# Self-driving platform cart for tote transport

**Who and why**
- A rental firm supplies carts to warehouses and assembly lines. They get knocked, and are repaired at the customer's site.

**The job**
- A battery cart (AGV) that follows magnetic floor tape, 50 mm wide, through 1 m radius curves. It runs forwards and backs only to correct a stop.
- Carries 100 kg: totes of 600 × 400 × 320 mm, two side by side, stackable two high, loaded from either side at 550 to 750 mm.
- Top speed 20 to 30 m/min; 5 m/min or less for docking.
- Runs 4 hours on a charge.
- Dry indoor floors with 2 mm steps and 5 mm dips.

**Limits**
- 1450 × 900 × 1800 mm, 110 kg.
- 24 V, 200 W installed.
- Existing chargers: two shoes on the cart's right, one above the other at 45 mm pitch, centred 423 mm above the floor, 370 mm from the cart's centreline; 8 A.

**Safety and handling**
- ISO 3691-4, stop functions to PL d. If it touches someone, it stops before the frame arrives and pushes with under 150 N.
- Status light visible over a double stack.
- Side guards open with one hand, stay up, and take 100 N sideways at the end.
- A dead cart can be freed with under 150 N, pushed, and parked by foot. Push handle and release survive 250 N.

**Repair**
- Bent frame members replaced with hand tools.
- Drive tyre changed without removing the drive; batteries changed with no tool on a live terminal.

**Business**
- 100 a year; works cost under €4,500.
- Maker: a tube and sheet-metal workshop. It has no welding bay, and a die must earn its cost on several hundred pieces a year.

# The design

## What the numbers ask for

I size at the mass limit: 110 kg of cart and 100 kg of load, 210 kg or 2,060 N. Three cases govern:

- **The deck:** all 100 kg in one stack.
- **The drive:** starting against a 2 mm step.
- **The stop:** full speed when the bumper touches.

## A frame that can be mended on site

| Choice | Taken | Rejected, and why |
|---|---|---|
| Frame | 28 × 1 steel pipe in bolted clamp joints | Welded tube: no welding bay, and a bent member scraps the frame. Aluminium slot profile: dearer per metre, and the cost limit counts |
| Drive | one sprung, steered wheel in the middle | Two driven wheels: a second traction motor, brake and bridge |
| Contact stop | sliding tubes | Foam edge: if it gives half its thickness it must be about 195 mm thick, and it tears |
| Wheel drive | gearmotor and chain | Hub motor: a worn tyre takes the costly unit with it |

The frame has 40 pipes, 25 m in all, about 17 kg. Posts stand 1000 × 700 mm apart. The deck's top is at 638 mm.

The worst deck pipe runs 150 mm off centre and spans 878 mm, from an upright to the front cross pipe. A stack turned lengthwise over it, half its 981 N on either side, puts 490 × 2/3 + 490/2 = 572 N on 600 mm of its length. That gives 286 × (439 − 150) = 83 N m, or 150 MPa on a 553 mm³ section, against 235 for S235.

At 100 carts a year there are 7,600 tee halves, so they earn a die. Clear and tapped halves share it; only the piercing punch changes.

## Grip that doesn't depend on the load

A drive fixed to the frame would hang idle over a 5 mm dip. This one slides on two 16 mm rods, with a spring round each. The springs give about 2.64 N/mm × 70 mm × 2 = 370 N. With some 19 kg of drive, the wheel carries 555 N. In a 5 mm dip it keeps 530 N, and it can drop 8 mm. An empty 107 kg cart still leaves about 495 N on its casters.

**Pull.** A rigid 150 mm caster wheel needs √(75² − 73²)/73 = 0.24 of its load to climb 2 mm. With half of the casters' 1,500 N on the front pair, that is about 180 N, plus 45 N of rolling drag. The 150 W motor, through 30:1 and a 15 to 23 tooth chain, gives 17.2 N m: 275 N on a 125 mm wheel at 25.5 m/min. A 100 W motor geared for the same speed would give 183 N and climb only on overload. With the whole load over the front pair the step asks 0.24 × (981 + 260) + 45 = 343 N. The 150 W motor gives that only on overload, with 26 N m or 416 N at its peak, and the wheel needs a friction of 343/555 = 0.62 to pass it on. An encoder closes the speed loop for docking.

**Steering.** The rear casters are rigid, 364 mm behind the drive, so a 1 m curve needs atan(364/1000) = 20°. The stops allow 60° each way. Turning the wheel at rest takes about 0.8 × 555 × 38/4 = 4.2 N m. The 20 W motor gives 0.064 × 100 × 3 × 0.6 = 11.5 N m.

**Skid.** At a friction of 0.8 the floor pulls with 444 N, 256 mm below the middle of the ball bushings: 57 N m on each rod. Triple-length bushings should take about 73, to be confirmed.

## Stopping inside the bumper's stroke

The bumper slides 112 mm before its posts meet the frame's joints. A switch beside each rod opens after about 5 mm, which leaves 107. The spring-applied brake can lock the wheel, so grip sets the distance. With 0.5 × 555 = 277 N on 210 kg, the cart slows at 1.3 m/s², rolling drag left out. From 0.425 m/s it needs 69 mm, plus 23 for an estimated 55 ms of delay: 92 mm. In a dip it needs 95.

The two springs, 0.2 N/mm each and squeezed 41 mm when fitted, push with 16 N at rest and 61 at full stroke. A touch at a tube's tip, 395 mm off centre, loads the 297 mm guide length with 1.3 times the push. At plain acetal's friction of 0.2 that drags with 2 × 0.2 × 1.33 = 0.53 of the push, so the bumper still slides, and a full stroke there takes 61/(1 − 0.53) = 130 N; springs of 0.318 N/mm would take 206. For more margin the bushes are of acetal filled with PTFE: reckoned at a friction of 0.15, the tip takes 61/(1 − 0.40) = 102 N, and it stays under 150 up to 0.22. Whether the springs' 16 N at rest returns the bumper is to be tested.

The scanner slows and stops the cart before contact, but isn't part of the safety chain. The stop button and both bumper switches go to a two-channel safety relay, either output of which cuts both motors and closes the brake.

## Freeing a dead cart

A cam with 31 mm of throw lifts the drive 22 mm and locks past centre. The start is hardest: 555 N × 30 mm = 16.6 N m, plus 3.5 of friction brake, over 218 mm: 92 N, or about 110 with the cam's rubbing and the lever's weight. At 250 N the 16 mm lever sees some 205 MPa at its thread, so it is 42CrMo4. A bought pedal lock parks the cart.

## Side guards

Each guard is a pipe hinged at the rear post. It lies 258 to 286 mm above the deck, so it stops a 320 mm tote. Raised, it leaves 884 mm for two totes. Friction washers give 4 to 6 N m against the guard's 3.

The guards hold only the lower tote. The upper one, 958 to 1278 mm above the floor, is held by a webbing strap between the posts on each side, at 1070 mm. In a 1 m curve at full speed, two upper totes of 25 kg push on it with 50 × 0.425²/1 = 9 N, friction left out. Its magnetic buckle sits 150 mm from the front post, where one hand opens and closes it. Undone, the strap hangs from the rear post and ends about 200 mm above the floor.

## Who makes what

| Pieces | Material | Process |
|---|---|---|
| Frame pipes | S235 | sawn, powder coated |
| Tee and corner joints | DC01, nickel plated | laser-cut blanks, pressed |
| Saddles, clips | DC01, zinc plated | laser-cut strip, formed on a mandrel |
| Caster straps, bumper clamps | S355, zinc plated | laser cut, bent or pressed |
| Motor box, drive mount, carriage | S235 | laser cut; the first two folded |
| Trays, covers | DC01 | laser cut, folded, painted |
| Spindle, axle, gear | C45 | turned; axle seats ground, gear teeth hobbed |
| Guard fittings | PA12 | powder printed: 200 of a kind don't pay for a mould |
| Bumper bushes | acetal filled with PTFE | turned |
| Deck | plywood, rubber mat | routed, laser cut |

Folded pieces have open corners, so nothing needs welding. The carriage is plated, which keeps paint out of its located joints.

Motors, casters, bearings, batteries, sensors, relay, tote straps and floor lock are bought.

## Cables that follow the steering

The motor and tape-sensor cables cross from frame to steered box as free loops, clamped at the frame and held by glands on the box and its sensor bracket. Aprons keep them off the gears. Spare panel cable lies in a tray on the battery tray's front shelf.

## Assembly and service

1. Base pipes and posts, then bearers, floor lock and battery tray.
2. The drive, built on a bench and raised from below.
3. Bumper, casters, cable tray and scanner.
4. Uprights, deck frame, charging contacts and deck.
5. Handle, guards, end hoops, switch box, mast and tote straps.
6. Batteries last, from behind.

For a tyre, block the cart up and take off skirt, chain guard, chain and axle sprocket, and undo the bearings' four bolts. Wheel, axle and bearings then drop out through slots in the motor box. For a battery, pull its plug, undo two strap screws and draw it out by its loop.

## Check against the brief

| Target | Verdict |
|---|---|
| 100 kg, totes | Met in the pipes, 150 MPa. Deck joints grip the posts by friction: to be tested |
| Loading height | Met, 638 mm |
| Size | Met, 1305 × 800 × 1594 mm, with the guards down; the rear edges may add 145 to the length. Raised, the guards reach 1851. Question to the buyer: does the 1800 cover loading? |
| 110 kg | To be weighed: the pieces add up to about 107 kg by estimate, without the rear edges |
| Speeds | Top speed met, 25.5 m/min; docking at 4 to be tested |
| Tape, 1 m curves | Steering angle met, 20° of 60; tracking to be tested |
| Steps, dips | Dips met. Steps met with a centred load; a standing start with the load at the front takes overload and fails below a friction of 0.62, so also at the 0.5 reckoned for the stop. The cart's program then corrects the stop by backing 20 mm for a run: (275 − 45) N × 20 mm = 4.6 J, against 1,241 N × 2 mm = 2.5 J for the step; to be tested |
| 4 hours | To be tested: 624 Wh, 70% used at about 70 W, gives 6 |
| 24 V, 200 W | Met, 191 W by nameplate |
| Charger | Met: copper at 45 pitch, 423 high, 369.5 out. Its 8 A is 0.31 of the batteries' 26 Ah per hour: their maker must confirm that they take it |
| PL d, contact stop | Safety relay and bumper switches are rated for it; the whole chain's level is to be worked out to ISO 13849-1, and the chain and the stop to be tested. The rest of ISO 3691-4 is still to be checked, before release. Missed when backing |
| Push under 150 N | Met forwards by calculation, about 102 N at the tubes' tips at full stroke and 61 in the middle; impact is to be tested |
| Status light | Met: the lamp is above a double stack's 1278 mm |
| Guards | Opening met; 100 N to be tested, on the straps too |
| Release under 150 N | Met by calculation, about 110 N. Pushing, with all the weight on the casters, then takes about 45 × 2,060/1,500 = 62 N on the flat, but 0.24 × 1,030 + 62 = 309 N from rest against a 2 mm step, more than the handle's 250: steps must be taken at a walk, to be tested |
| 250 N on handle and release | Post 106 MPa of 235 and lever 205 of at least 650 (42CrMo4, quenched and tempered) by calculation; the frame's clamp joints to be tested |
| Parking by foot | Bought lock; holding to be tested |
| Repairs | Met, with spare batteries that come with their leads fitted; a new post also needs its guard fitting glued on, and a bent guard is changed whole, with its glued ends |
| €4,500 | Not costed: bought parts and workshop hours must be priced before release |

A weak spot that must go:

- Nothing senses a person behind the cart. Pressure-sensitive edges must stop it through the safety relay, one on the handle and one behind the pedal but under 55 mm high, so that foot and batteries pass over it; so must a monitor when it backs at over 5 m/min, from where it stops in 0.083²/(2 × 1.3) m + 0.083 m/s × 55 ms = 7 mm. The relay needs further inputs for them, the edges' depth has to be worked out, and their weight must fit in the 3 kg left. The model below still lacks the edges and the monitor, and no cart can be released without both.

Weak spots that stay open:

- Stopping in the 84 mm that the delay leaves takes 226 N, in a dip a friction of 226/530 = 0.43. Below that the stop outruns the bumper, so wet floors are excluded. Grip on dry but dusty floors must be measured; if it falls short, the top speed must come down towards 20 m/min.
- The printed guard fork may see 35 MPa, and the motor box's lid about 205 in a skid. Both are estimates to be tested; whichever yields must be made thicker.

design.py (build123d, millimetres) builds the pieces and their assembly, and ends with product, the parts list, where each made piece names the folder of its shop programs. Its other words: bodies: what moves as one, the first standing still; joins: how the copies of a body hold; joints: a tree, each at 0 in the pose drawn; stops: copies that meet at the end of a range; couples: gears, screws, belts and cables; followers: pushed along until they touch; rolls: how it runs on the floor; springs: their two ends; cables: drawn only; order: each copy with the way it comes from, and how far; show: about six seconds of the product at work; along: threaded on before the wire is fixed; pushed: stays until it is moved on; carries: the load of its use; yearly: how many are made in a year; spec: the ratings, loads, sizes and flows of such a product; drives: what moves each axis; tools: tool points with their payload. Part 1 of 5:

FILE: design.py
"""Pipe-frame cart AGV. x runs forward from the rear posts, y across, z up from the floor."""
import math
from functools import cache

from build123d import *


# ---------------------------------------------------------------- sizes
# Frame, between pipe centres
PIPE, PIPE_WALL = 28, 1
R = PIPE / 2
LENGTH, SIDE = 1000, 350
Z_FOOT, Z_BASE, Z_DECK, Z_MID, Z_TOP = 148, 210, 610, 845, 1250
Z_BEARER = Z_BASE + PIPE
Y_INNER, Y_RAIL = 250, 150
X_UPRIGHTS, X_REAR_UPRIGHT, X_SHORT_CROSS = (380, 600), 122, 231
X_BEARERS, BEARER_OVERHANG = (330, 670), 22
HANDLE = 100
CAP_T, CAP_PLUG, CAP_GRIP = 3, 10, 0.5
# Pressed joints
JOINT_T, BAND, SOCKET, PIPE_GAP = 2.5, 36, 68, 37
BOLT_AT, SEAT, SEAT_R, SPLIT, NECK_R = 25, 9.7, 6.2, 3, 12.6
RIB, RIBS_AT = 0.6, (45, 58)
# Straps, saddles and clips
STRAP_T, SADDLE_W, SADDLE_HOLE, SADDLE_EAR, SADDLE_GAP = 2, 20, 25, 33, 0.15
CROSS_RIM, CROSS_SCREW, CROSS_EAR = 1, 10, 6
TWIN_PITCH, TWIN_W, TWIN_T, TWIN_FLAT, TWIN_WRAP, TWIN_SCREWS = 38, 28, 3, 6.5, 72, 14
TWIN_SPACER = (9, 19.1)  # the halves close by 0.1 and seat on it: about 0.5 kN on pipe and bush
TWIN_PIN, TWIN_PIN_HOLE = (5, 35), 5.2  # through the rail and both halves, so that no knock swings the clamp
FOLD_PLAY = 0.4  # a side, where one folded and coated piece goes over another
# Casters
CASTER_D, CASTER_TRAIL, CASTER_PLATE, CASTER_BOLTS = 150, 55, (136, 110, 4), (105, 75)
CASTER_MOUNT, CASTER_STRAPS, CASTER_STRAP_W, CASTER_STRAP_T, CASTER_STRAP_HOOK = (140, 128, 8), 110, 32, 5, 8.5
STRAP_GAP, STRAP_WASHER = 3, (16, 8.4, 1.6)  # the gap takes up what the bends stray: 2.2 N m on the screw, with threadlocker, puts 1.4 kN on the pipes and 310 MPa at most across the strap
CASTER_PIN, CASTER_PINS, CASTER_PIN_HOLE = (6, 12), 60, 6.2  # two pins in the inner rail keep each mount in place and in line
CASTER_STRAP_RISE = STRAP_GAP + CASTER_STRAP_T - R
X_CASTERS, Y_CASTER = (141, 835), (SIDE + Y_INNER) / 2
# Deck
DECK_T, MAT_T, DECK_SIDE, DECK_NOTCH, DECK_RELIEF, ROUTER_R = 12, 2, 351, 18, 4.5, 5.5
X_DECK_CLIPS, DECK_PILOT = (82, 898), 3
# Side rails
Z_RAIL, RAIL_PIVOT, RAIL_NECK, RAIL_FLANGE, RAIL_SPIGOT, RAIL_SWING = 910, 38, 22, 4, 50, 91.2
SLEEVE_D, SLEEVE_DOWN, SLEEVE_UP, CHEEK_R, CHEEK_EDGE, FORK_BLEND, PRINT_PLAY = 36, 46.8, 50, 20, 2, 10, 0.3
TONGUE_R, TONGUE_T, TONGUE_BLEND, CATCH_T, SPIGOT_BORE = 18, 8, 4, 12, 18
PIVOT_PIN = (14, 29)  # ties the fork's cheeks together: 100 N sideways on the raised rail's end gives 35 MPa in them, and 330 in the tongue
COLLAR_D, COLLAR_H = 40, 12
FRICTION_WASHER, RAIL_LEAD_IN = (34, 18, 1), 3  # hard washers, which don't wind up
PIVOT_FORK = (TONGUE_T + 2 * FRICTION_WASHER[2], 35, 2)  # slot, width, depth of the bolt's seats
CATCH_FORK = (CATCH_T + 2 * PRINT_PLAY, 26.6, 4.5)
PIVOT_WASHER = (18, 6.4, 1.6)
PIVOT_SPRINGS = dict(d=12.5, bore=6.2, t=0.7, count=3, fitted=2.3)  # 3 high when free: 660 N on the fork, 4 to 6 N m of friction against the rail's 3
Z_TOTE_STRAP, X_BUCKLE, BUCKLE = 1070, 850, (60, 34, 12)  # the buckle is long, high, thick
# Bumper
Z_BUMPER, X_BUMPER_POST = Z_BASE - TWIN_PITCH, 1142
BUMPER_STROKE = X_BUMPER_POST - R - LENGTH - math.sqrt((R + JOINT_T) ** 2 - SPLIT**2)  # 112, until the posts meet the front cross pipe's joints
BUMPER_D, BUMPER_WALL, BUMPER_PITCH = 22, 1.5, 140
BUMPER_STRAIGHT, BUMPER_BEND, BUMPER_BEND_R, BUMPER_TAIL = 540, 12, 150, 96
ROD_D, ROD_WALL, X_ROD_END, BUSH_PLAY = 20, 2, 654, 0.6  # the play leaves room for what the clamp closes the bush
X_REAR_BUSH, REAR_BUSH_NOSE, X_FRONT_BUSH, FRONT_BUSH_TAIL, FRONT_BUSH_NOSE, BUSH_FLANGE_D, BUSH_WAIST = 715, 27, 916, 31, 35, 32, TWIN_W + 1
SPRING_CUP = (28, 10)  # in the rear bush's nose
ROD_COLLAR_D, ROD_COLLAR_L, POST_SLEEVE_L, ROD_SLEEVE_L = 30, 10, 84, 36
ROD_PIN, SLEEVE_PIN, ROD_PIN_AT = 4, 4.2, 15  # the pins of the collars and of the sleeves, and the holes that these pass
X_SPRING, X_COLLAR = X_REAR_BUSH + REAR_BUSH_NOSE - SPRING_CUP[1], X_FRONT_BUSH - FRONT_BUSH_TAIL - ROD_COLLAR_L
BUMPER_SPRING = dict(wire=1.4, outer=27, active_coils=10, free_length=184, fitted_length=X_COLLAR - X_SPRING)
SWITCH_NOSE, SWITCH_L = ROD_COLLAR_D / 2 + 2, 50
X_BUMPER_SWITCH = X_COLLAR + ROD_COLLAR_L / 2  # it loses the collar after 5 of the stroke
# Charging contacts
X_CHARGE, Z_CHARGE, CHARGE_SHIFT = sum(X_UPRIGHTS) / 2, 423, -6
PLATE_T, CHARGE_W, CHARGE_H, CHARGE_SCREWS, CHARGE_SPACER = 2.5, 146, 250, (130, 226), 18
CHARGE_EARS, CHARGE_DROP = (85, -115), 178
BLOCK_W, BLOCK_H, BLOCK_T, BLOCK_SCREWS, BLOCK_POCKET = 100, 108, 14, (85, 85), 10
STRIP_L, STRIP_W, STRIP_T, STRIP_R, STRIP_PLAY, STRIP_PITCH, STRIP_SCREWS, STRIP_THREAD = 70, 19, 9, 3.5, 0.4, 45, 40, 5.2
LUG_WINDOW, LUG_T, LUG_REACH = (24, 12), 1, 8  # each lead's lug lies on the bare copper
SPACER_D, SPACER_BORE, LONG_SPACER = 10, 5.5, 34
# Batteries and cable tray
BATTERY, Z_BATTERY = (166, 175, 125), 64.5
TERMINAL_WELL, TERMINAL_POST, TERMINAL_COVER = (24, 21), (12, 3), (20, 17)  # wide, high: covered, the terminals stay under the battery's top
CONNECTOR, CONNECTOR_MATED, CONNECTOR_HOLES, POLE_PITCH = (48, 37, 16), 81, (28, 19.1), 16  # SB 50
Y_CONNECTOR, Z_CONNECTOR, BATTERY_CLAMP, BATTERY_RISER = 120, 130, (110, 168), (-24, 178)  # the last is in the cable tray's floor
TRAY_T, BATTERY_TRAY_HALF, BATTERY_TAB, REAR_TAB, BATTERY_SADDLES, REAR_SADDLES = 2.5, 172, 126, 56, 90, 42
END_GAP, END_PAD = 4, (80, 20, 6)  # each strap squeezes its pad by a third
WALL_PAD, Z_WALL_PAD, TOP_PAD = (20, 104, END_GAP), 118, (60, 134, 6)  # these only guide the batteries, which slide past them
WEBBING, Z_PULL_LOOP, PULL_LOOP = (25, 1.2), 150, (70, 24)
X_BATTERY = R + TRAY_T + END_GAP + BATTERY[0] / 2
X_BATTERY_WALL = X_BATTERY + BATTERY[0] / 2 + END_GAP
HOLD_DOWN_HALF, HOLD_DOWN_SCREWS, HOLD_DOWN_TONGUES, X_HOLD_DOWN_SCREW, Z_END_STRAP = 72, 38, 38, 203, 95
X_CABLE_TRAY, CABLE_TRAY, CABLE_TRAY_SCREWS = 222, (108, 490, 64), ((-16, -62), (-16, 62), (34, -62), (34, 62))
SPARE_HOLES = ((22, -175), (0, -224))
COVER_T, Y_BREAKER, Y_FUSE, Y_HARNESS, Z_BREAKER = 1.5, 202, 228, (150, 176), 36
# Floor lock
LOCK_T, LOCK_W, LOCK_NECK, LOCK_SCREWS, Z_LOCK_SCREWS, Z_LOCK_FOOT, LOCK_LIFT = 5, 76, 60, 56, (120, 164), 84, 24
LOCK_PRESS, LOCK_PAD = 4, 5  # the stroke is longer than the gap to the floor: the lock's own spring takes up the rest and presses its rubber pad down
# Mast, switch box, scanner
X_MAST, Z_MAST, MAST_BOX, Z_MAST_SADDLE = -43, 1231, (52, 72, 34), 1214
STEM_D, STEM_WALL, STEM_L, FOOT_D, FOOT_H, FOOT_SOCKET, FOOT_SCREWS, FOOT_THREAD, Z_FOOT_SCREW = 14, 2, 256, 34, 30, 18, 25, 7.2, 23
SWITCH_BOX, X_SWITCH_BOX, Y_SWITCH_BOX, SWITCH_CLIPS, SWITCH_COVER_SCREWS, BUTTONS = (72, 150, 56), -15, 45, 90, 110, (-45, 5, 45)
X_BUTTONS, GROMMET, GROMMET_AT, Y_HORN, TIED_CABLE = -6, 16, (18, 26), 200, 7
X_SCANNER, Z_SCANNER, SCANNER_SCREWS, SCANNER_FOOT, SCANNER_LEAD = 950, 296, 50, 32, 12
SCANNER_DIP = 6  # its plane clears the bumper, and is down to 200 above the floor 760 ahead of it
Z_POST_TIES, X_RAIL_TIES, Y_BEARER_TIES, Y_FRONT_TIES = (400, 700, 984, 1176), (690, 750, 918), (-130, 124), (200, 100)
MOTOR_CABLE, TAPE_CABLE, Y_MOTOR_TIE, Y_TAPE_TIE, Y_STEER_TIE, X_LEAD_TIES, CABLE_BUSH = 9, 5, -135, -150, -200, 790, 10
CLAMP_L, CLAMP_WALL, CLAMP_FOOT, CLAMP_SCREWS = 24, 3, 4, ((-6, 13), (6, 13))  # cable clamps
X_DRIVE, DRIVE_BEARERS = 505, 110
WHEEL_D, WHEEL_W, HUB_D, HUB_BOSS, HUB_RECESS = 125, 40, 105, (48, 14), (85, 18)
Z_AXLE = WHEEL_D / 2
BOX_T, BOX_REAR, BOX_FRONT, BOX_SIDE, Z_BOX, Z_BOX_RIM = 3, -172, 95, 85, 137, 22
AXLE_D, AXLE_SEAT, AXLE_COLLAR, AXLE_END, AXLE_SLOT, Y_CHAIN = 25, 20, 30, 126, 30, -108
FLANGE_UNIT, FLANGE_BOLTS, FLANGE_RING = (90, 55, 8, 15), 71, (28, 22)  # KFL004: long, wide, foot, high; its inner ring
WHEEL_KEY, Z_WHEEL_KEY, SPROCKET_KEY, Y_SPROCKET_KEY = (8, 7, 32, 4), -18, (6, 6, 18, 3.5), -115
RING_FIT, KEY_FIT = 0.02, 0.04  # the turret's seats are N7, keyways in the axle P9
X_MOTOR, Z_MOTOR, MOTOR_FRAME, MOTOR_SCREWS, MOTOR_SHAFT = -117.5, 78, 90, 73.5, 15
CHAIN_PITCH, CHAIN_LINKS, SPROCKET_TEETH = 9.525, 44, (15, 23)
GUARD, GUARD_SPACER, GUARD_SCREWS = (-164, 66, 20, 124), 43.5, ((-62, 70), (55, 70))  # rear, front, bottom, top
SKIRT_LOBE, SKIRT_SCREWS, Z_SKIRT_SCREWS, Z_SKIRT, MOTOR_LEAD = (8, 118, 56), 100, 36, 19, (-135, 0)
TAPE_T, TAPE_REACH, TAPE_HALF, Z_TAPE, Z_TAPE_SCREWS, TAPE_SCREWS, Y_MARKER = 1.5, 150, 95, 25, 118, 90, 78
TAPE_LEAD, Z_TAPE_SHELF = (BOX_FRONT + 24, 0), Z_TAPE_SCREWS - 22
ELBOW_RISE, ELBOW_REACH, ELBOW_HEADING = 33, 26, 120  # the motor cable's gland
MOTOR_CLAMP, TAPE_CLAMP, TAPE_HEADING = (233, 38), (122, 43), 35  # fixed ends of the steering loops: under the battery tray's shelf, and under the mount's brim
GEAR_GUARD, GEAR_GUARD_SCREWS, X_GEAR_GUARDS = (21, 116, 23), 88, (-72, 40)  # reach from its screws, wide, deep
MODULE, GEAR_TEETH, PINION_TEETH, BACKLASH, GEAR_W = 2, 54, 18, 0.15, 12
GEAR_CENTRES = MODULE * (GEAR_TEETH + PINION_TEETH) / 2
SPINDLE_FLANGE, SPINDLE_PILOT, SPINDLE_PCD, SPINDLE_THREAD, SPINDLE_CAP, CAP_DRAW = (64, 6), 30, 48, 19, 4, 0.5
Z_GEAR, Z_CARRIAGE, CARRIAGE_T = Z_BOX + SPINDLE_FLANGE[1], 158, 6
Z_CARRIAGE_TOP = Z_CARRIAGE + CARRIAGE_T
STEER_BEARING, TURRET_D, TURRET_H, TURRET_FLANGE, TURRET_PCD = (25, 32, 47, 12), 60, 40, (82, 6), 71
STEER_FRAME, STEER_SCREWS, STEER_SHAFT, PINION_W, PINION_HUB, POT_SHAFT, POT_PINION_W, POT_HUB = 60, 49.5, 10, 13, (24, 8), 6, 8, (22, 6)
PINION_PIN = (3, 22)
STEER_RANGE, STOP_R, STOP_D, STOP_H, STOP_THREAD = 60, 70, 10, 26, 11
GUIDE_D, GUIDE_THREAD, Y_GUIDE, SEAT_FLANGE, SEAT_BOSS, LIFT, DROOP = 16, 19, 128, (44, 3), (33, 14), 27, 8
ROD_SOCKET, SOCKET_FLANGE, SOCKET_PCD, SOCKET_FLOOR, SOCKET_FIT = (25, 25), (64, 6), 52, 4, 0.03  # each rod is pressed 21 deep into its socket: 50 MPa there in a skid
Z_SOCKET = Z_CARRIAGE - SOCKET_FLANGE[1]
MOUNT_T, MOUNT_HALF, MOUNT_END, MOUNT_HAT, Z_MOUNT, MOUNT_SADDLES = 5, 116, 160, 66, 300, 95
BUSHING, BUSHING_PCD = (32, 103, 54, 8), 43  # triple length, with a set of balls at each end: 73 N m of tilt, against 57 in a braked skid
DRIVE_SPRING = dict(wire=3.5, outer=41, active_coils=11, free_length=198, fitted_length=Z_MOUNT - MOUNT_T - Z_CARRIAGE_TOP - SEAT_FLANGE[1])
CAM_BASE, CAM_NOSE, CAM_THROW, CAM_T, CAM_SHAFT, CAM_PIN, CAM_STOP_PIN, CAM_SWING, CAM_CHEEK = 15, 16, 31, 12, 16, 6, 12, 100, 24
CAM_BUFFER, BRAKE_DISC = (20, 3), (36, 16.5, 2)
CAM_SPRINGS = dict(d=31.5, bore=16.3, t=0.8, count=4, fitted=4.8)  # 7.4 high when free: 650 N, and 3.5 N m of friction that checks a dropped lever
Z_CAM = Z_MOUNT + MOUNT_T + CAM_BUFFER[1] + CAM_NOSE
Z_BAR, LIFT_BAR = Z_CAM + CAM_NOSE + DROOP, (30, 10)
CAM_BRACKET_SCREWS, LEVER_HUB, LEVER_D, LEVER_L, KNOB_D, KNOB_BORE = (-42, 55), (36, 28), 16, 240, 50, 25  # the knob passes 57 under the deck
Y_CONTROL, CONTROL_BOX, CONTROL_SCREWS, CONTROL_POSTS = -232, (142, 128), ((45, -150), (45, -120)), 61
NOTCH, NOTCH_PITCH, TRIM_T = (44, 23, 4), 64, 1.2  # wide, high, corner
BOARD, BOARD_HOLES, BOARD_LIFT = (104, 110, 1.6), (94, 100), 7.5
# Sockets on the control board: at its rear (-1) or front (1) edge, and where along it
SOCKETS = {"battery": (-1, -39), "traction": (-1, -20), "encoder": (-1, 16), "panel": (-1, 34), "steering": (1, -41), "pot": (1, -30.5), "tape": (1, -16.5), "scanner": (1, 18), "safety": (1, 37)}
PEGS = [(edge * (BOARD[0] / 2 - 4.6), y) for edge, y in (SOCKETS["panel"], SOCKETS["safety"])]  # of the Micro-Fit 3.0 sockets
X_BRIDGE, Y_BRIDGES, BRIDGE_CASE, HEAT_SINK = -26, (5, -13), (9.2, 10, 4.4), (14, 14, 10)  # the traction bridge's halves, in TO-263 cases, and their sinks
TRIMMER = (24, 4)  # sets the speed, with a short driver under the deck
Z_BOARD = Z_MOUNT + PLATE_T + BOARD_LIFT
RELAY, RELAY_SCREWS, RELAY_FOOT = (96, 84, 23), 96, 4  # the safety relay, under the control box
RELAY_SOCKETS = {"panel": (-1, 30), "board": (1, 32), "left bumper": (1, 18), "right bumper": (1, 4)}
CLEARANCE = {3: 3.4, 4: 4.5, 5: 5.5, 6: 6.6, 8: 9}  # ISO 273, medium
CLINCH = {3: 4.2, 4: 5.4, 5: 6.4}  # holes for self-clinching nuts

UP = (Align.CENTER, Align.CENTER, Align.MIN)
DOWN = (Align.CENTER, Align.CENTER, Align.MAX)
X, Y, Z = Vector(1, 0, 0), Vector(0, 1, 0), Vector(0, 0, 1)


# ---------------------------------------------------------------- sketch helpers
def polar(r, degrees):
    return Vector(r * math.cos(math.radians(degrees)), r * math.sin(math.radians(degrees)))


def at(origin, z=Z, x=None):
    """A place whose own z and x point the given ways."""
    z = Vector(z)
    return Location(Plane(origin, x_dir=x if x is not None else (Y if abs(z.X) > 0.9 else X), z_dir=z))


def bent(t, start, heading, *moves):
    """Section of a bent sheet from its middle line: lengths, and bends as (degrees to the left, inside radius)."""
    p, sides = Vector(start), ([], [])
    ends = [[p + polar(s * t / 2, heading + 90) for s in (1, -1)]]
    for move in moves:
        if isinstance(move, tuple):
            turn, r = move
            hand = math.copysign(90, turn)
            centre = p + polar(r + t / 2, heading + hand)
            for side, s in zip(sides, (1, -1)):
                reach = r + t / 2 - s * hand / 90 * t / 2
                side.append(Edge.make_three_point_arc(*(centre + polar(reach, heading - hand + turn * k) for k in (0, 0.5, 1))))
            heading += turn
            p = centre + polar(r + t / 2, heading - hand)
        elif move > 1e-6:
            q = p + polar(move, heading)
            for side, s in zip(sides, (1, -1)):
                side.append(Edge.make_line(*(v + polar(s * t / 2, heading + 90) for v in (p, q))))
            p = q
    ends.append([p + polar(s * t / 2, heading + 90) for s in (1, -1)])
    return Face(Wire([*sides[0], *sides[1], *(Edge.make_line(*e) for e in ends)]))


def folded(t, *corners):
    """Section of a sheet whose middle line runs through these corners, with bends of one thickness inside."""
    legs = [Vector(b) - Vector(a) for a, b in zip(corners, corners[1:])]
    ways = [math.degrees(math.atan2(v.Y, v.X)) for v in legs]
    turns = [(b - a + 180) % 360 - 180 for a, b in zip(ways, ways[1:])]
    setbacks = [0, *(1.5 * t * math.tan(math.radians(abs(a) / 2)) for a in turns), 0]
    moves = []
    for k, leg in enumerate(legs):
        moves += [leg.length - setbacks[k] - setbacks[k + 1], *([(turns[k], t)] if k < len(turns) else [])]
    return bent(t, corners[0], ways[0], *moves)


def sweep_flat(section, plane, half):
    """Adds a bent section, drawn on this plane, to the piece in hand, half its width to each side."""
    with BuildSketch(plane) as sketch:
        add(section)
    extrude(sketch.sketch, amount=half, both=True)


def holes(d, places, depth=None, plane=Plane.XY):
    """Holes square to a plane: through the piece in hand, or from the plane down to a depth."""
    with Locations(*[plane.location * Pos(*p) for p in places]):
        Cylinder(d / 2, depth or 3000, align=DOWN if depth else Align.CENTER, mode=Mode.SUBTRACT)


def tapped(d, depth, places, plane=Plane.XY):
    """Blind threads, with the tap drill's hole and point under them."""
    pitch = {4: 0.7, 5: 0.8, 6: 1, 8: 1.25}[d]
    core, deep = round(d - pitch + 0.01, 1) / 2, depth + 1.5 * pitch + 0.1
    with BuildPart(mode=Mode.PRIVATE) as tool:
        with BuildSketch(Plane.XZ):
            Polygon((0, 0), (0, -deep - core * math.tan(math.radians(31))), (core, -deep), (core, -depth), (d / 2, -depth), (d / 2, 0), align=None)
        revolve(axis=Axis.Z)
    with Locations(*[plane.location * Pos(*p) for p in places]):
        add(tool.part, mode=Mode.SUBTRACT)


def grid(a, b, centre=(0, 0)):
    return [(centre[0] + s * a / 2, centre[1] + u * b / 2) for s in ((-1, 1) if a else (0,)) for u in ((-1, 1) if b else (0,))]


def ring_of(pcd, count=4, start=45):
    return [tuple(polar(pcd / 2, start + 360 * k / count))[:2] for k in range(count)]


def turned(*profile):
    """A body of revolution about z from (diameter, z) corners."""
    with BuildPart(mode=Mode.PRIVATE) as p:
        with BuildSketch(Plane.XZ):
            Polygon(*[(d / 2, z) for d, z in profile], align=None)
        revolve(axis=Axis.Z)
    return p.part


def bush(d, bore, length, c=0.5):
    return turned((bore + 2 * c, 0), (d - 2 * c, 0), (d, c), (d, length - c), (d - 2 * c, length), (bore + 2 * c, length), (bore, length - c), (bore, c))


def tube(d, wall, length):
    with BuildPart() as p:
        with BuildSketch():
            Circle(d / 2)
            Circle(d / 2 - wall, mode=Mode.SUBTRACT)
        extrude(amount=length)
    return p.part


def washer(d, bore, t):
    return tube(d, (d - bore) / 2, t)


def hood(t, x0, x1, y0, y1, top, rim, walls="wesn"):
    """A folded box, open below, by its outside sizes. walls: west, east (-x, +x), south, north (-y, +y)."""
    bend, gap, z = 2 * t, t + 0.3, top - t / 2
    a, b, c, d = x0 + bend * ("w" in walls), x1 - bend * ("e" in walls), y0 + bend * ("s" in walls), y1 - bend * ("n" in walls)
    with BuildPart(mode=Mode.PRIVATE) as p:
        for plane, lo, hi, first, last, half in ((Plane.XZ.offset(-(c + d) / 2), x0, x1, "w", "e", (d - c) / 2), (Plane.YZ.offset((a + b) / 2), y0, y1, "s", "n", (b - a) / 2)):
            left = [(lo + t / 2, rim), (lo + t / 2, z)] if first in walls else [(lo, z)]
            right = [(hi - t / 2, z), (hi - t / 2, rim)] if last in walls else [(hi, z)]
            with BuildSketch(plane):
                add(folded(t, *left, *right))
            extrude(amount=half, both=True)
        a, b, c, d = x0 + gap * ("w" in walls), x1 - gap * ("e" in walls), y0 + gap * ("s" in walls), y1 - gap * ("n" in walls)
        for wall, corner, size in (("w", (x0, c), (t, d - c)), ("e", (x1 - t, c), (t, d - c)), ("s", (a, y0), (b - a, t)), ("n", (a, y1 - t), (b - a, t))):
            if wall in walls:
                with Locations((*corner, rim)):
                    Box(*size, top - bend - t - rim, align=Align.MIN)
    return p.part


# ---------------------------------------------------------------- pipes
PIPE_LENGTHS = {
    "post": Z_TOP + BAND / 2 - Z_FOOT,
    "long_rail": LENGTH - 2 * PIPE_GAP,
    "cross_pipe": 2 * (SIDE - PIPE_GAP),
    "upright": Z_DECK - Z_BASE - 2 * PIPE_GAP,
    "outer_bearer": 2 * (SIDE + BEARER_OVERHANG),
    "inner_bearer": 2 * (Y_INNER + BEARER_OVERHANG),
    "battery_rail": X_SHORT_CROSS - 2 * PIPE_GAP,
    "short_cross": 2 * (Y_INNER - PIPE_GAP),
    "front_rail": LENGTH - PIPE_GAP - X_BEARERS[1] + BEARER_OVERHANG,
    "handle_stub": HANDLE + BAND / 2 - PIPE_GAP,
    "side_rail": LENGTH - 2 * (RAIL_PIVOT + RAIL_NECK + RAIL_FLANGE),
}


def make_post():
    return tube(PIPE, PIPE_WALL, PIPE_LENGTHS["post"])


def make_long_rail():
    return tube(PIPE, PIPE_WALL, PIPE_LENGTHS["long_rail"])


CASTER_PINS_AT = [x + u - PIPE_GAP for x in X_CASTERS for u, _ in grid(CASTER_PINS, 0)]


def make_inner_rail():
    """A long rail with holes in its underside for the caster mounts' pins"""
    with BuildPart() as p:
        add(make_long_rail())
        holes(CASTER_PIN_HOLE, [(0, z) for z in CASTER_PINS_AT], R, Plane.XZ.offset(R + 1))
    return p.part


def make_cross_pipe():
    return tube(PIPE, PIPE_WALL, PIPE_LENGTHS["cross_pipe"])


SWITCH_BOLT_AT = Y_SWITCH_BOX + SIDE - PIPE_GAP


def make_switch_pipe():
    """The cross pipe under the switch box, with a hole for the bolt that keeps the box from rolling"""
    with BuildPart() as p:
        add(make_cross_pipe())
        holes(CLEARANCE[5], [(0, SWITCH_BOLT_AT)], plane=Plane.XZ)
    return p.part


def make_upright():
    return tube(PIPE, PIPE_WALL, PIPE_LENGTHS["upright"])


def make_outer_bearer():
    return tube(PIPE, PIPE_WALL, PIPE_LENGTHS["outer_bearer"])


def make_inner_bearer():
    return tube(PIPE, PIPE_WALL, PIPE_LENGTHS["inner_bearer"])


def make_battery_rail():
    return tube(PIPE, PIPE_WALL, PIPE_LENGTHS["battery_rail"])


def make_short_cross():
    return tube(PIPE, PIPE_WALL, PIPE_LENGTHS["short_cross"])


TWIN_PINS_AT = [x - X_BEARERS[1] + BEARER_OVERHANG for x in (X_REAR_BUSH, X_FRONT_BUSH)]


def make_front_rail():
    return pinned(tube(PIPE, PIPE_WALL, PIPE_LENGTHS["front_rail"]), *TWIN_PINS_AT, d=TWIN_PIN[0])


def make_handle_stub():
    return tube(PIPE, PIPE_WALL, PIPE_LENGTHS["handle_stub"])


def make_side_rail():
    return tube(PIPE, PIPE_WALL, PIPE_LENGTHS["side_rail"])


# ---------------------------------------------------------------- joints, straps and clips
def socket_form(t, over=0):
    """The body round a pipe's end, t outside the joint's inner face: neck, bolt seats and two gripping ribs. Along x."""
    r = R + t
    outline = [(0, 0), (0, NECK_R + t), (PIPE_GAP - 2, r + RIB)]
    for x in RIBS_AT:
        outline += [(x - 3.5, r + RIB), (x - 1.5, r), (x + 1.5, r), (x + 3.5, r + RIB)]
    with BuildPart(mode=Mode.PRIVATE) as p:
        with BuildSketch():
            Polygon(*outline, (SOCKET + over, r + RIB), (SOCKET + over, 0), align=None)
        revolve(axis=Axis.X)
        seat = SEAT_R + (JOINT_T - t) * 0.36
        with Locations(at((BOLT_AT, 0, SEAT + t), Z, Y), at((BOLT_AT, 0, -SEAT - t), -Z, Y)):
            Cone(seat, seat + 9.5, 8, align=UP, mode=Mode.SUBTRACT)
    return p.part


def joint_form(t, over, *branches):
    """A band round the through pipe (along y) with a socket at each of these places."""
    with BuildPart(mode=Mode.PRIVATE) as p:
        Cylinder(R + t, BAND + 2 * over, rotation=(90, 0, 0))
        for branch in branches:
            add(branch * socket_form(t, over))
    return p.part


TEE_BRANCHES = (Location(),)
CORNER_BRANCHES = (Rot(0, 45, 0), Rot(0, 0, 180) * Rot(0, 45, 0))


def between_branches(offset):
    """The quarter between a corner's two pipes, grown by this offset."""
    return Pos(0, 0, offset * math.sqrt(2)) * Rot(0, 45, 0) * Box(150, 150, 150, align=(Align.MIN, Align.CENTER, Align.MAX), mode=Mode.PRIVATE)


def tee_half(bolt_hole):
    with BuildPart() as p:
        add(joint_form(JOINT_T, 0, *TEE_BRANCHES))
        add(joint_form(0, 1, *TEE_BRANCHES), mode=Mode.SUBTRACT)
        split(bisect_by=Plane.XY.offset(SPLIT))
        holes(bolt_hole, [(BOLT_AT, 0)])
    return p.part


def make_tee_half():
    return tee_half(CLEARANCE[6])


def make_tee_tapped_half():
    return tee_half(6)


def corner_shell(bolt_hole):
    with BuildPart(mode=Mode.PRIVATE) as p:
        add(joint_form(JOINT_T, 0, *CORNER_BRANCHES))
        add(joint_form(0, 1, *CORNER_BRANCHES), mode=Mode.SUBTRACT)
        for branch in CORNER_BRANCHES:
            holes(bolt_hole, [(BOLT_AT, 0)], 40, Plane(branch * Pos(0, 0, 20)))
    return p.part


def make_corner_outer():
    with BuildPart() as p:
        add(corner_shell(CLEARANCE[6]))
        add(between_branches(SPLIT), mode=Mode.SUBTRACT)
        with Locations((0, 0, 0.5)):  # the band stops at the post's widest line, so that it goes on from outside
            Box(2 * (R + JOINT_T + 0.5), 2 * BAND, PIPE, align=DOWN, mode=Mode.SUBTRACT)
    return p.part


def make_corner_inner():
    with BuildPart() as p:
        add(corner_shell(6))
        add(between_branches(-SPLIT), mode=Mode.INTERSECT)
    return p.part


def cross_saddle(d):
    """Half of a cross joint: lies over one pipe (along y), with a clear and a tapped ear at opposite corners."""
    r, half, screw = d / 2, d / 2 + CROSS_RIM, d / 2 + CROSS_SCREW
    edge, z = screw + CROSS_EAR, SADDLE_GAP - r
    run = (edge - r - 2 * STRAP_T, (90, STRAP_T), -z - 2 * STRAP_T)
    with BuildPart() as p:
        sweep_flat(bent(STRAP_T, (-edge, z + STRAP_T / 2), 0, *run, (-180, r), *run[::-1]), Plane.XZ, half)
        with BuildSketch(Plane.XY.offset(z)):
            with PolarLocations(0, 2):
                with Locations((edge, 0)):
                    Rectangle(edge - r - 2 * STRAP_T, edge, align=(Align.MAX, Align.MIN))
        extrude(amount=STRAP_T)
        fillet(p.edges().filter_by(Axis.Z).filter_by(lambda e: abs(e.center().X) > edge - 0.1), 5)
        holes(CLEARANCE[5], [(screw, screw)])
        holes(5, [(-screw, -screw)])
    return p.part


def make_cross_saddle():
    return cross_saddle(PIPE)


def make_bumper_clip():
    return cross_saddle(BUMPER_D)


Z_EAR, EAR_GRIP = -R + SADDLE_GAP + STRAP_T / 2, SADDLE_GAP + STRAP_T
EAR_RUN = (SADDLE_EAR - R - 2 * STRAP_T, (90, STRAP_T), -Z_EAR - 1.5 * STRAP_T)


def make_pipe_saddle():
    """Holds a pipe (along y) on a plate at z = -R; its ears stand clear, so that the screws squeeze the pipe."""
    with BuildPart() as p:
        sweep_flat(bent(STRAP_T, (-SADDLE_EAR, Z_EAR), 0, *EAR_RUN, (-180, R), *EAR_RUN[::-1]), Plane.XZ, SADDLE_W / 2)
        fillet(p.edges().filter_by(Axis.Z).filter_by(lambda e: abs(e.center().X) > SADDLE_EAR - 1), 3)
        holes(CLEARANCE[5], grid(2 * SADDLE_HOLE, 0))
    return p.part


def make_pipe_clip():
    with BuildPart() as p:
        sweep_flat(bent(STRAP_T, (-SADDLE_EAR, Z_EAR), 0, *EAR_RUN, (-180, R), 4), Plane.XZ, SADDLE_W / 2 + 2)
        fillet(p.edges().filter_by(Axis.Z).group_by(Axis.X)[0], 3)
        holes(CLEARANCE[5], [(-SADDLE_HOLE, 0)])
    return p.part


TWIN_RISE = math.degrees(math.asin((TWIN_PITCH / 2 - TWIN_FLAT) / (R + 2 * TWIN_T)))
TWIN_SEAT = (R + 2 * TWIN_T) * math.cos(math.radians(TWIN_RISE)) - TWIN_T


def twin_section(lip):
    start = Vector(-TWIN_PITCH / 2, 0) + polar(R + TWIN_T / 2, 90 + TWIN_WRAP) - polar(lip, TWIN_WRAP)
    wrap, rise = (-TWIN_WRAP - TWIN_RISE, R), (TWIN_RISE, TWIN_T)
    return bent(TWIN_T, start, TWIN_WRAP, lip, wrap, rise, 2 * TWIN_FLAT, rise, wrap, lip)


def make_twin_clamp():
    """Half of the clamp that hangs a bush under a pipe; the pipe and its pin lie at +x."""
    with BuildPart() as p:
        sweep_flat(twin_section(2.5), Plane.XZ, TWIN_W / 2)
        holes(CLEARANCE[5], [(0, TWIN_SCREWS / 2)])
        holes(5, [(0, -TWIN_SCREWS / 2)])
        holes(TWIN_PIN_HOLE, [(TWIN_PITCH / 2, 0)])
    return p.part


def make_twin_spacer():
    """Lies between a twin clamp's halves, so that their screws neither fold them nor pinch the bush"""
    d, long = TWIN_SPACER
    return bush(d, SPACER_BORE, long, 0.3)


def make_caster_strap():
    """Hooks over two pipes, and draws them down on the caster's mount."""
    t = CASTER_STRAP_T
    half, mid, low = (SIDE - Y_INNER) / 2, R + t / 2, 2 * t + t / 2
    knee = low * (1 - math.sqrt(0.5))
    slope = (mid * math.sqrt(0.5) + t / 2 - CASTER_STRAP_RISE - knee) * math.sqrt(2)
    flat = 2 * (half - (mid + slope + low) * math.sqrt(0.5))
    side = (CASTER_STRAP_HOOK, (-135, R), slope, (45, 2 * t))
    with BuildPart() as p:
        sweep_flat(bent(t, (-half - mid, -CASTER_STRAP_HOOK), 90, *side, flat, *side[::-1]), Plane.XZ, CASTER_STRAP_W / 2)
        holes(CLEARANCE[8], [(0, 0)])
    return p.part


MOUNT_PINS = grid(CASTER_PINS, 0, (0, Y_INNER - Y_CASTER))


def make_caster_mount():
    with BuildPart() as p:
        with BuildSketch():
            RectangleRounded(*CASTER_MOUNT[:2], 10)
            Circle(34, mode=Mode.SUBTRACT)
        extrude(amount=CASTER_MOUNT[2])
        holes(8, grid(CASTER_STRAPS, 0) + grid(*CASTER_BOLTS))
        holes(CASTER_PIN[0], MOUNT_PINS)
    return p.part


# ---------------------------------------------------------------- deck and side rails
def deck_reliefs():
    """Pockets under the board for the joints that stand above the pipes: (x0, y0, x1, y1)"""
    band, reach, wide, out = BAND / 2 + 3, SOCKET + 3, 14, 22
    pockets = []
    for s in (-1, 1):
        for x0, e in ((0, 1), (LENGTH, -1)):
            pockets += [(x0 - e * out, s * (SIDE - wide), x0 + e * reach, s * (SIDE + wide)), (x0 - e * out, s * (SIDE - reach), x0 + e * wide, s * SIDE), (x0 - e * out, s * Y_RAIL - band, x0 + e * reach, s * Y_RAIL + band)]
        pockets += [(x - band, s * y - wide, x + band, s * y + wide) for x, y in (*((x, SIDE) for x in X_UPRIGHTS), (X_REAR_UPRIGHT, Y_RAIL))]
    return [(min(a, c), min(b, d), max(a, c), max(b, d)) for a, b, c, d in pockets]


DECK_CLIPS = [(x, s * SIDE, -s) for x in X_DECK_CLIPS for s in (-1, 1)] + [(x, s * Y_RAIL, -s) for x in (300, 700) for s in (-1, 1)]
DECK_PILOTS = [(x, y + s * SADDLE_HOLE) for x, y, s in DECK_CLIPS]


def deck_outline():
    with BuildSketch(mode=Mode.PRIVATE) as s:
        with Locations((LENGTH / 2, 0)):
            Rectangle(LENGTH + PIPE, 2 * DECK_SIDE)
        with Locations(*grid(LENGTH + PIPE, 2 * SIDE + PIPE, (LENGTH / 2, 0))):
            RectangleRounded(2 * DECK_NOTCH + PIPE, 2 * DECK_NOTCH + PIPE, 8, mode=Mode.SUBTRACT)
    return s.sketch


def make_deck_board():
    with BuildPart() as p:
        extrude(deck_outline(), amount=DECK_T)
        for x0, y0, x1, y1 in deck_reliefs():
            with BuildSketch():
                with Locations(((x0 + x1) / 2, (y0 + y1) / 2)):
                    RectangleRounded(x1 - x0, y1 - y0, ROUTER_R)
            extrude(amount=DECK_RELIEF, mode=Mode.SUBTRACT)
        holes(DECK_PILOT, DECK_PILOTS)
    return p.part


def make_deck_mat():
    with BuildPart() as p:
        extrude(deck_outline(), amount=MAT_T)
    return p.part


def rail_fitting(slot, wide):
    """Sleeve on the post, with a fork for the rail's end."""
    floor, flare = RAIL_PIVOT - TONGUE_R - PRINT_PLAY, (SLEEVE_D / 2 + FORK_BLEND, 2 * (CHEEK_R + FORK_BLEND))
    ahead = (Align.MIN, Align.CENTER, Align.CENTER)
    with BuildPart(mode=Mode.PRIVATE) as blend:
        with BuildSketch(Plane.XZ):
            Rectangle(*flare, align=ahead[:2])
            with Locations(*grid(0, flare[1], (flare[0], 0))):
                Circle(FORK_BLEND, mode=Mode.SUBTRACT)
        revolve(axis=Axis.Z)
        Box(RAIL_PIVOT, wide - 2 * CHEEK_EDGE, 2 * SLEEVE_UP, align=ahead, mode=Mode.INTERSECT)
    with BuildPart(mode=Mode.PRIVATE) as p:
        with BuildSketch(Plane.XZ):
            with Locations((RAIL_PIVOT, 0)):
                Circle(CHEEK_R)
                Rectangle(RAIL_PIVOT, 2 * CHEEK_R, align=(Align.MAX, Align.CENTER))
        extrude(amount=wide / 2, both=True)
        fillet(p.edges().filter_by(lambda e: abs(abs(e.center().Y) - wide / 2) < 0.01 and e.center().X > 1), CHEEK_EDGE)
        Box(2 * RAIL_PIVOT, slot, 3 * CHEEK_R, align=ahead, mode=Mode.SUBTRACT)
        chamfer(p.edges().filter_by(lambda e: abs(abs(e.center().Y) - slot / 2) < 0.01 and e.center().X > 1), RAIL_LEAD_IN)
        add(turned((0, -SLEEVE_DOWN), (SLEEVE_D - 2, -SLEEVE_DOWN), (SLEEVE_D, 1 - SLEEVE_DOWN), (SLEEVE_D, SLEEVE_UP - 14), (SLEEVE_D + 2, SLEEVE_UP - 12), (SLEEVE_D + 2, SLEEVE_UP), (0, SLEEVE_UP)))
        add(blend.part)
        with BuildSketch():
            with Locations((floor, 0)):
                RectangleRounded(3 * CHEEK_R, slot, 1.5, align=ahead[:2])
        extrude(amount=SLEEVE_UP, both=True, mode=Mode.SUBTRACT)
        holes(PIPE + PRINT_PLAY, [(0, 0)])
    return p.part


def make_pivot_fitting():
    slot, wide, sink = PIVOT_FORK
    with BuildPart() as p:
        add(rail_fitting(slot, wide))
        holes(PIVOT_PIN[0] + 0.2, [(RAIL_PIVOT, 0)], plane=Plane.XZ)
        for face in (wide / 2, sink - wide / 2):
            holes(PIVOT_WASHER[0] + 1, [(RAIL_PIVOT, 0)], sink, Plane.XZ.offset(face))
    return p.part


def make_catch_fitting():
    slot, wide, sink = CATCH_FORK
    with BuildPart() as p:
        add(rail_fitting(slot, wide))
        holes(CLEARANCE[6], [(RAIL_PIVOT, 0)], plane=Plane.XZ)
        holes(12, [(RAIL_PIVOT, 0)], sink, Plane.XZ.offset(wide / 2))
        with BuildSketch(Plane.XZ.offset(-wide / 2)):
            with Locations((RAIL_PIVOT, 0)):
                RegularPolygon(5 + PRINT_PLAY / 2, 6, major_radius=False)
        extrude(amount=sink, mode=Mode.SUBTRACT)
    return p.part


RAIL_SHOULDER = RAIL_NECK + RAIL_FLANGE


def rail_spigot(play):
    """Corners of a rail end's flange, and of the spigot that is glued into the pipe."""
    d, tip = PIPE - 2 * PIPE_WALL - play, RAIL_SHOULDER + RAIL_SPIGOT
    return [(PIPE, RAIL_NECK), (PIPE, RAIL_SHOULDER), (d, RAIL_SHOULDER), (d, tip - 1), (d - 2, tip)]


SPIGOT_DEPTH, SPIGOT_POINT = RAIL_SPIGOT - 10, SPIGOT_BORE / 2 * math.tan(math.radians(20))
SPIGOT_HOLLOW = [(d, RAIL_SHOULDER + RAIL_SPIGOT - z) for d, z in ((SPIGOT_BORE, 0), (SPIGOT_BORE, SPIGOT_DEPTH), (0, SPIGOT_DEPTH + SPIGOT_POINT))]


def rail_pivot_blank():
    return turned((0, -TONGUE_R), (2 * TONGUE_R, -TONGUE_R), (2 * TONGUE_R, 0), *rail_spigot(0.25), *SPIGOT_HOLLOW)


def make_rail_pivot():
    """A steel tongue about the pin at the origin, with its spigot along z; x is up. It is stronger sideways than the rail's pipe.
    Its square heel meets the fork's floor, so that a rail which misses its catch can't drop"""
    with BuildPart() as p:
        add(rail_pivot_blank())
        with BuildSketch(Plane.YZ):
            with Locations(*grid(TONGUE_T + PIPE, 0, (0, RAIL_NECK))):
                RectangleRounded(PIPE, 3 * TONGUE_R, TONGUE_BLEND, align=(Align.CENTER, Align.MAX))
        extrude(amount=PIPE, both=True, mode=Mode.SUBTRACT)
        with BuildSketch(Plane.XZ):
            Rectangle(PIPE, PIPE, align=(Align.MIN, Align.MAX))
            Circle(TONGUE_R, mode=Mode.SUBTRACT)
        extrude(amount=TONGUE_T, both=True, mode=Mode.SUBTRACT)
        holes(PIVOT_PIN[0], [(0, 0)], plane=Plane.XZ)
    return p.part


def make_pivot_pin():
    d, long = PIVOT_PIN
    return bush(d - 0.04, CLEARANCE[6], long)


def make_rail_catch():
    """A slotted tongue that drops over the bolt at the origin, with its spigot along x. It is chamfered like the fork's cheeks, so that it finds them from 6 aside."""
    w, neck = CLEARANCE[6] / 2, R - 2
    with BuildPart() as p:
        with BuildSketch(Plane.XZ):
            Circle(TONGUE_R - 1)
            Polygon((0, 1 - TONGUE_R), (RAIL_NECK, -neck), (RAIL_NECK, neck), (0, TONGUE_R - 1), align=None)
        extrude(amount=CATCH_T / 2, both=True)
        chamfer(p.edges().filter_by(Plane.XZ).filter_by(lambda e: e.center().X < RAIL_NECK - 1), RAIL_LEAD_IN)
        with BuildSketch(Plane.XZ):
            Polygon((-w, 0), (-w, -9), (-w - 4, 1 - TONGUE_R), (w + 4, 1 - TONGUE_R), (w, -9), (w, 0), align=None)
        extrude(amount=CATCH_T, both=True, mode=Mode.SUBTRACT)
        holes(2 * w, [(0, 0)], plane=Plane.XZ)
        add(Rot(0, 90, 0) * turned((0, RAIL_NECK), *rail_spigot(PRINT_PLAY), *SPIGOT_HOLLOW))
    return p.part


def make_friction_washer():
    return washer(*FRICTION_WASHER)


def make_post_collar():
    with BuildPart() as p:
        add(bush(COLLAR_D, PIPE + 0.3, COLLAR_H))
        holes(3, [(0, COLLAR_H / 2)], COLLAR_D / 2, Plane.YZ.offset(COLLAR_D / 2))
    return p.part


# ---------------------------------------------------------------- bumper
def bumper_end(side):
    """Where a bumper tube ends, and the way that it points there."""
    way = polar(1, 90 + BUMPER_BEND)
    end = Vector(-BUMPER_BEND_R, BUMPER_STRAIGHT / 2) + polar(BUMPER_BEND_R, BUMPER_BEND) + way * BUMPER_TAIL
    return Vector(end.X, side * end.Y), Vector(way.X, side * way.Y)


def make_bumper_tube():
    (a, way_a), (b, way_b) = bumper_end(-1), bumper_end(1)
    with BuildPart() as p:
        with BuildLine() as path:
            Line(a, a - way_a * BUMPER_TAIL)
            RadiusArc(a - way_a * BUMPER_TAIL, (0, -BUMPER_STRAIGHT / 2), -BUMPER_BEND_R)
            Line((0, -BUMPER_STRAIGHT / 2), (0, BUMPER_STRAIGHT / 2))
            RadiusArc((0, BUMPER_STRAIGHT / 2), b - way_b * BUMPER_TAIL, -BUMPER_BEND_R)
            Line(b - way_b * BUMPER_TAIL, b)
        with BuildSketch(Plane(a, z_dir=way_a)):
            Circle(BUMPER_D / 2)
            Circle(BUMPER_D / 2 - BUMPER_WALL, mode=Mode.SUBTRACT)
        sweep(path=path.wire())
    return p.part


BUMPER_POST_L, BUMPER_ROD_L = BUMPER_PITCH + 2 * BUMPER_D - 6, X_BUMPER_POST - PIPE_GAP - X_ROD_END
ROD_PINS = (X_COLLAR + ROD_COLLAR_L / 2 - X_ROD_END, BUMPER_ROD_L - ROD_PIN_AT)


def pinned(blank, *heights, d=SLEEVE_PIN):
    with BuildPart() as p:
        add(blank)
        holes(d, [(0, z) for z in heights], plane=Plane.YZ)
    return p.part


def make_bumper_post():
    return pinned(tube(BUMPER_D, BUMPER_WALL, BUMPER_POST_L), BUMPER_POST_L / 2)


def make_bumper_rod():
    return pinned(tube(ROD_D, ROD_WALL, BUMPER_ROD_L), *ROD_PINS)


def make_post_sleeve():
    return pinned(bush(PIPE, BUMPER_D - 0.08, POST_SLEEVE_L), POST_SLEEVE_L / 2)


def make_rod_sleeve():
    return pinned(bush(PIPE, ROD_D - 0.08, ROD_SLEEVE_L), ROD_SLEEVE_L - ROD_PIN_AT)


def slide_bush(tail, nose, cup=None):
    """A spool whose waist, about z = 0, takes a twin clamp. It is turned from acetal filled with PTFE."""
    bore, d, b = ROD_D + BUSH_PLAY, BUSH_FLANGE_D, BUSH_WAIST / 2
    seat = nose - (cup[1] if cup else 0)
    mouth = [(cup[0], nose), (cup[0], seat)] if cup else []
    return turned((bore + 1, -tail), (d - 1, -tail), (d, 0.5 - tail), (d, -b), (PIPE, -b), (PIPE, b), (d, b), (d, nose - 0.5), (d - 1, nose), *mouth, (bore + 1, seat), (bore, seat - 0.5), (bore, 0.5 - tail))


def make_front_bush():
    return slide_bush(FRONT_BUSH_TAIL, FRONT_BUSH_NOSE)


def make_rear_bush():
    """Its tail runs on under the bearer, so that the rod is guided over 300 and doesn't cock"""
    return slide_bush(X_REAR_BUSH - X_ROD_END, REAR_BUSH_NOSE, SPRING_CUP)


def make_rod_collar():
    return pinned(bush(ROD_COLLAR_D, ROD_D + 0.1, ROD_COLLAR_L), ROD_COLLAR_L / 2, d=ROD_PIN)


def coil(spring):
    return tube(spring["outer"], spring["wire"], spring["fitted_length"])


def make_bumper_spring():
    return coil(BUMPER_SPRING)


def make_switch_bracket():
    """Holds a bumper switch beside the rod. It stands on the screws of the front bush's clamp, at the origin, so that the switch keeps its gap"""
    x, y, rim, edge = X_BUMPER_SWITCH - X_FRONT_BUSH, -TWIN_PITCH / 2, 13, 8
    with BuildPart() as p:
        with BuildSketch() as s:
            Polygon((TWIN_W / 2, edge), (x - rim, edge), (x - rim, y - rim), (x + rim, y - rim), (TWIN_W / 2, -edge), align=None)
            fillet(s.vertices(), 5)
        extrude(amount=PLATE_T / 2, both=True)
        holes(CLEARANCE[5], grid(TWIN_SCREWS, 0))
        holes(12, [(x, y)])
    return p.part


SCANNER = Pos(X_SCANNER - LENGTH, 0, Z_SCANNER - Z_BASE) * Rot(0, SCANNER_DIP, 0)


def make_scanner_bracket():
    """Lies on the front cross pipe, which runs along y through the origin."""
    z, middle = R + PLATE_T / 2, (SCANNER * Pos(-PLATE_T / 2, 0, 0)).position
    back = [(middle.X + (h - middle.Z) * math.tan(math.radians(SCANNER_DIP)), h) for h in (z, middle.Z + 10)]
    with BuildPart() as p:
        sweep_flat(folded(PLATE_T, (SADDLE_EAR, z), *back), Plane.XZ, 34)
        fillet(p.edges().filter_by(SCANNER.x_axis).group_by(Axis.Z)[-1], 6)
        holes(CLEARANCE[5], grid(2 * SADDLE_HOLE, 0))
        holes(CLEARANCE[4], grid(SCANNER_SCREWS, 0), plane=Plane(SCANNER * Plane.YZ.location))
    return p.part


# ---------------------------------------------------------------- charging contacts (x across, y up, z outward)
CLIP_X = (X_UPRIGHTS[1] - X_UPRIGHTS[0]) / 2
DIODE_AT, STRIP_HOLES = (0, 70), [*grid(STRIP_SCREWS, 0), (0, 0)]


def make_charge_back():
    with BuildPart() as p:
        with BuildSketch() as s:
            with Locations((0, (CHARGE_H / 2 - CHARGE_DROP) / 2)):
                Rectangle(CHARGE_W, CHARGE_H / 2 + CHARGE_DROP)
            with Locations(*[(-CHARGE_SHIFT, y) for y in CHARGE_EARS]):
                Rectangle(2 * CLIP_X + R, 32)
            with Locations((0, -CHARGE_DROP)):
                Rectangle(52, 70, mode=Mode.SUBTRACT)
            fillet(s.vertices(), 3)
            RectangleRounded(64, 70, 8, mode=Mode.SUBTRACT)  # cable window
        extrude(amount=PLATE_T)
        holes(CLEARANCE[5], [(s * (CLIP_X - SADDLE_HOLE) - CHARGE_SHIFT, y) for s in (-1, 1) for y in CHARGE_EARS] + grid(*CHARGE_SCREWS) + [DIODE_AT])
    return p.part

def make_charge_plate():
    with BuildPart() as p:
        with BuildSketch():
            RectangleRounded(CHARGE_W, CHARGE_H, 3)
            RectangleRounded(64, 70, 8, mode=Mode.SUBTRACT)  # window for the terminals
            with Locations(*grid(0, 205)):
                SlotOverall(40, 7, mode=Mode.SUBTRACT)
        extrude(amount=PLATE_T)
        holes(CLEARANCE[5], grid(*CHARGE_SCREWS) + grid(40, 165) + grid(40, 236))
        holes(CLEARANCE[4], grid(*BLOCK_SCREWS))
    return p.part


def make_contact_block():
    with BuildPart() as p:
        with BuildSketch():
            RectangleRounded(BLOCK_W, BLOCK_H, 4)
        extrude(amount=BLOCK_T)
        with BuildSketch(Plane.XY.offset(BLOCK_T)):
            with Locations(*grid(0, STRIP_PITCH)):
                RectangleRounded(STRIP_L + STRIP_PLAY, STRIP_W + STRIP_PLAY, STRIP_R)
        extrude(amount=-BLOCK_POCKET, mode=Mode.SUBTRACT)
        with BuildSketch():
            with Locations(*grid(0, STRIP_PITCH)):
                RectangleRounded(*LUG_WINDOW, STRIP_R)
        extrude(amount=BLOCK_T, mode=Mode.SUBTRACT)
        holes(CLEARANCE[4], grid(*BLOCK_SCREWS) + grid(STRIP_SCREWS, STRIP_PITCH))
    return p.part


def make_contact_strip():
    with BuildPart() as p:
        with BuildSketch():
            RectangleRounded(STRIP_L, STRIP_W, STRIP_R)
        extrude(amount=-STRIP_T)
        tapped(4, STRIP_THREAD, STRIP_HOLES)
    return p.part


def make_short_spacer():
    return bush(SPACER_D, SPACER_BORE, CHARGE_SPACER, 0.3)


def make_long_spacer():
    return bush(SPACER_D, SPACER_BORE, LONG_SPACER, 0.3)


# ---------------------------------------------------------------- batteries, cable tray, floor lock (in the cart's frame)
Z_SHELF = Z_BASE - R
CABLE_TRAY_BOLTS = [(X_CABLE_TRAY + x, y) for x, y in CABLE_TRAY_SCREWS]
Y_STRAP_SCREWS, BATTERY_PLAY = (REAR_TAB - 8, BATTERY_TRAY_HALF - 14), 2 * WEBBING[1] + 0.2  # the screws: rear, front
Y_STRAP = BATTERY[1] + BATTERY_PLAY / 2 + END_GAP
CONNECTOR_SCREWS = grid(0, CONNECTOR_HOLES[1], (-CONNECTOR_HOLES[0], 0))
CONNECTORS = [at((X_BATTERY_WALL + TRAY_T, s * Y_CONNECTOR, Z_CONNECTOR), X, Y * s) for s in (-1, 1)]
TRAY_CLAMPS = [at((X_BATTERY_WALL + TRAY_T, *BATTERY_CLAMP), X, Y), at((*MOTOR_CLAMP, Z_SHELF - TRAY_T), -Z, Y)]


def make_battery_tray():
    """Hangs between the rear and the short cross pipe. Its rear wall is narrow, so that the batteries come out backward"""
    h = TRAY_T / 2
    with BuildPart() as p:
        sweep_flat(folded(TRAY_T, (R + h, Z_BASE + SADDLE_EAR), (R + h, Z_BATTERY - h), (X_BATTERY_WALL + h, Z_BATTERY - h), (X_BATTERY_WALL + h, Z_SHELF - h), (X_SHORT_CROSS + SADDLE_EAR + 2, Z_SHELF - h)), Plane.XZ, BATTERY_TRAY_HALF)
        with BuildSketch(Plane.YZ):
            with Locations(*grid(2 * BATTERY_TAB + 200, 0, (0, Z_END_STRAP + 130))):
                RectangleRounded(200, 200, 8)
        extrude(amount=300, mode=Mode.SUBTRACT)
        with BuildSketch():
            with Locations(*grid(0, 2 * REAR_TAB + 200)):
                Rectangle(2 * (R + 2 * TRAY_T + 3), 200)
        extrude(amount=300, mode=Mode.SUBTRACT)
        with BuildSketch(Plane.YZ.offset(R)):
            with Locations((0, Z_BASE)):
                RectangleRounded(SADDLE_W + 16, 2 * SADDLE_EAR + 10, 4)  # room for the floor lock's saddle
            with Locations(*grid(2 * HOLD_DOWN_TONGUES, 0, (0, Z_SHELF + h + 0.2))):
                Rectangle(17, TRAY_T + 1)
        extrude(amount=TRAY_T, mode=Mode.SUBTRACT)
        rear, front, top = Plane.YZ.offset(R + TRAY_T), Plane.YZ.offset(X_BATTERY_WALL + TRAY_T), Plane.XY.offset(Z_SHELF)
        holes(CLEARANCE[5], grid(2 * REAR_SADDLES, 2 * SADDLE_HOLE, (0, Z_BASE)) + grid(40, 0, (0, Z_LOCK_FOOT)), TRAY_T, rear)
        holes(CLEARANCE[5], grid(2 * SADDLE_HOLE, 2 * BATTERY_SADDLES, (X_SHORT_CROSS, 0)) + CABLE_TRAY_BOLTS + grid(0, 2 * HOLD_DOWN_SCREWS, (X_HOLD_DOWN_SCREW, 0)), TRAY_T, top)
        for wall, y in zip((rear, front), Y_STRAP_SCREWS):
            holes(CLINCH[5], grid(2 * y, 0, (0, Z_END_STRAP)), TRAY_T, wall)
        for connector, clamp in zip(CONNECTORS, TRAY_CLAMPS):
            holes(CLINCH[3], CONNECTOR_SCREWS, TRAY_T, Plane(connector))
            holes(CLINCH[4], CLAMP_SCREWS, TRAY_T, Plane(clamp))
    return p.part


def make_battery_strap():
    """Goes round one battery, from the tray's rear wall to its front wall. Its long leg springs over what the folds stray"""
    h, (near, far) = TRAY_T / 2, Y_STRAP_SCREWS
    rear, front, y = R - h - 2 * FOLD_PLAY, X_BATTERY_WALL + TRAY_T + h, Y_STRAP + h
    with BuildPart() as p:
        sweep_flat(folded(TRAY_T, (rear, near - 8), (rear, y), (front, y), (front, far - 9)), Plane.XY, 12)
        for x, screw in ((rear, near), (front, far)):
            holes(CLEARANCE[5], [(screw, 0)], TRAY_T, Plane.YZ.offset(x + h))
    return p.part


def make_hold_down():
    with BuildPart() as p:
        with BuildSketch() as s:
            with Locations((R + TRAY_T + 0.5, 0)):
                Rectangle(X_BATTERY_WALL + 6 - R - TRAY_T, 2 * HOLD_DOWN_HALF, align=(Align.MIN, Align.CENTER))
            with Locations((X_HOLD_DOWN_SCREW - 6, 0)):
                Rectangle(30, 2 * HOLD_DOWN_SCREWS + 20)
            fillet(s.vertices(), 3)
            with Locations(*grid(0, 2 * HOLD_DOWN_TONGUES, (R + 3, 0))):
                Rectangle(6, 16)
        extrude(amount=TRAY_T)
        holes(CLEARANCE[5], grid(0, 2 * HOLD_DOWN_SCREWS, (X_HOLD_DOWN_SCREW, 0)))
        holes(7, grid(0, 30, (152, 0)))
    return p.part


def pad(size):
    """Foam that cushions the batteries"""
    with BuildPart() as p:
        with BuildSketch():
            RectangleRounded(*size[:2], 5)
        extrude(amount=size[2])
    return p.part


def make_end_pad():
    return pad(END_PAD)


def make_wall_pad():
    return pad(WALL_PAD)


def make_top_pad():
    return pad(TOP_PAD)
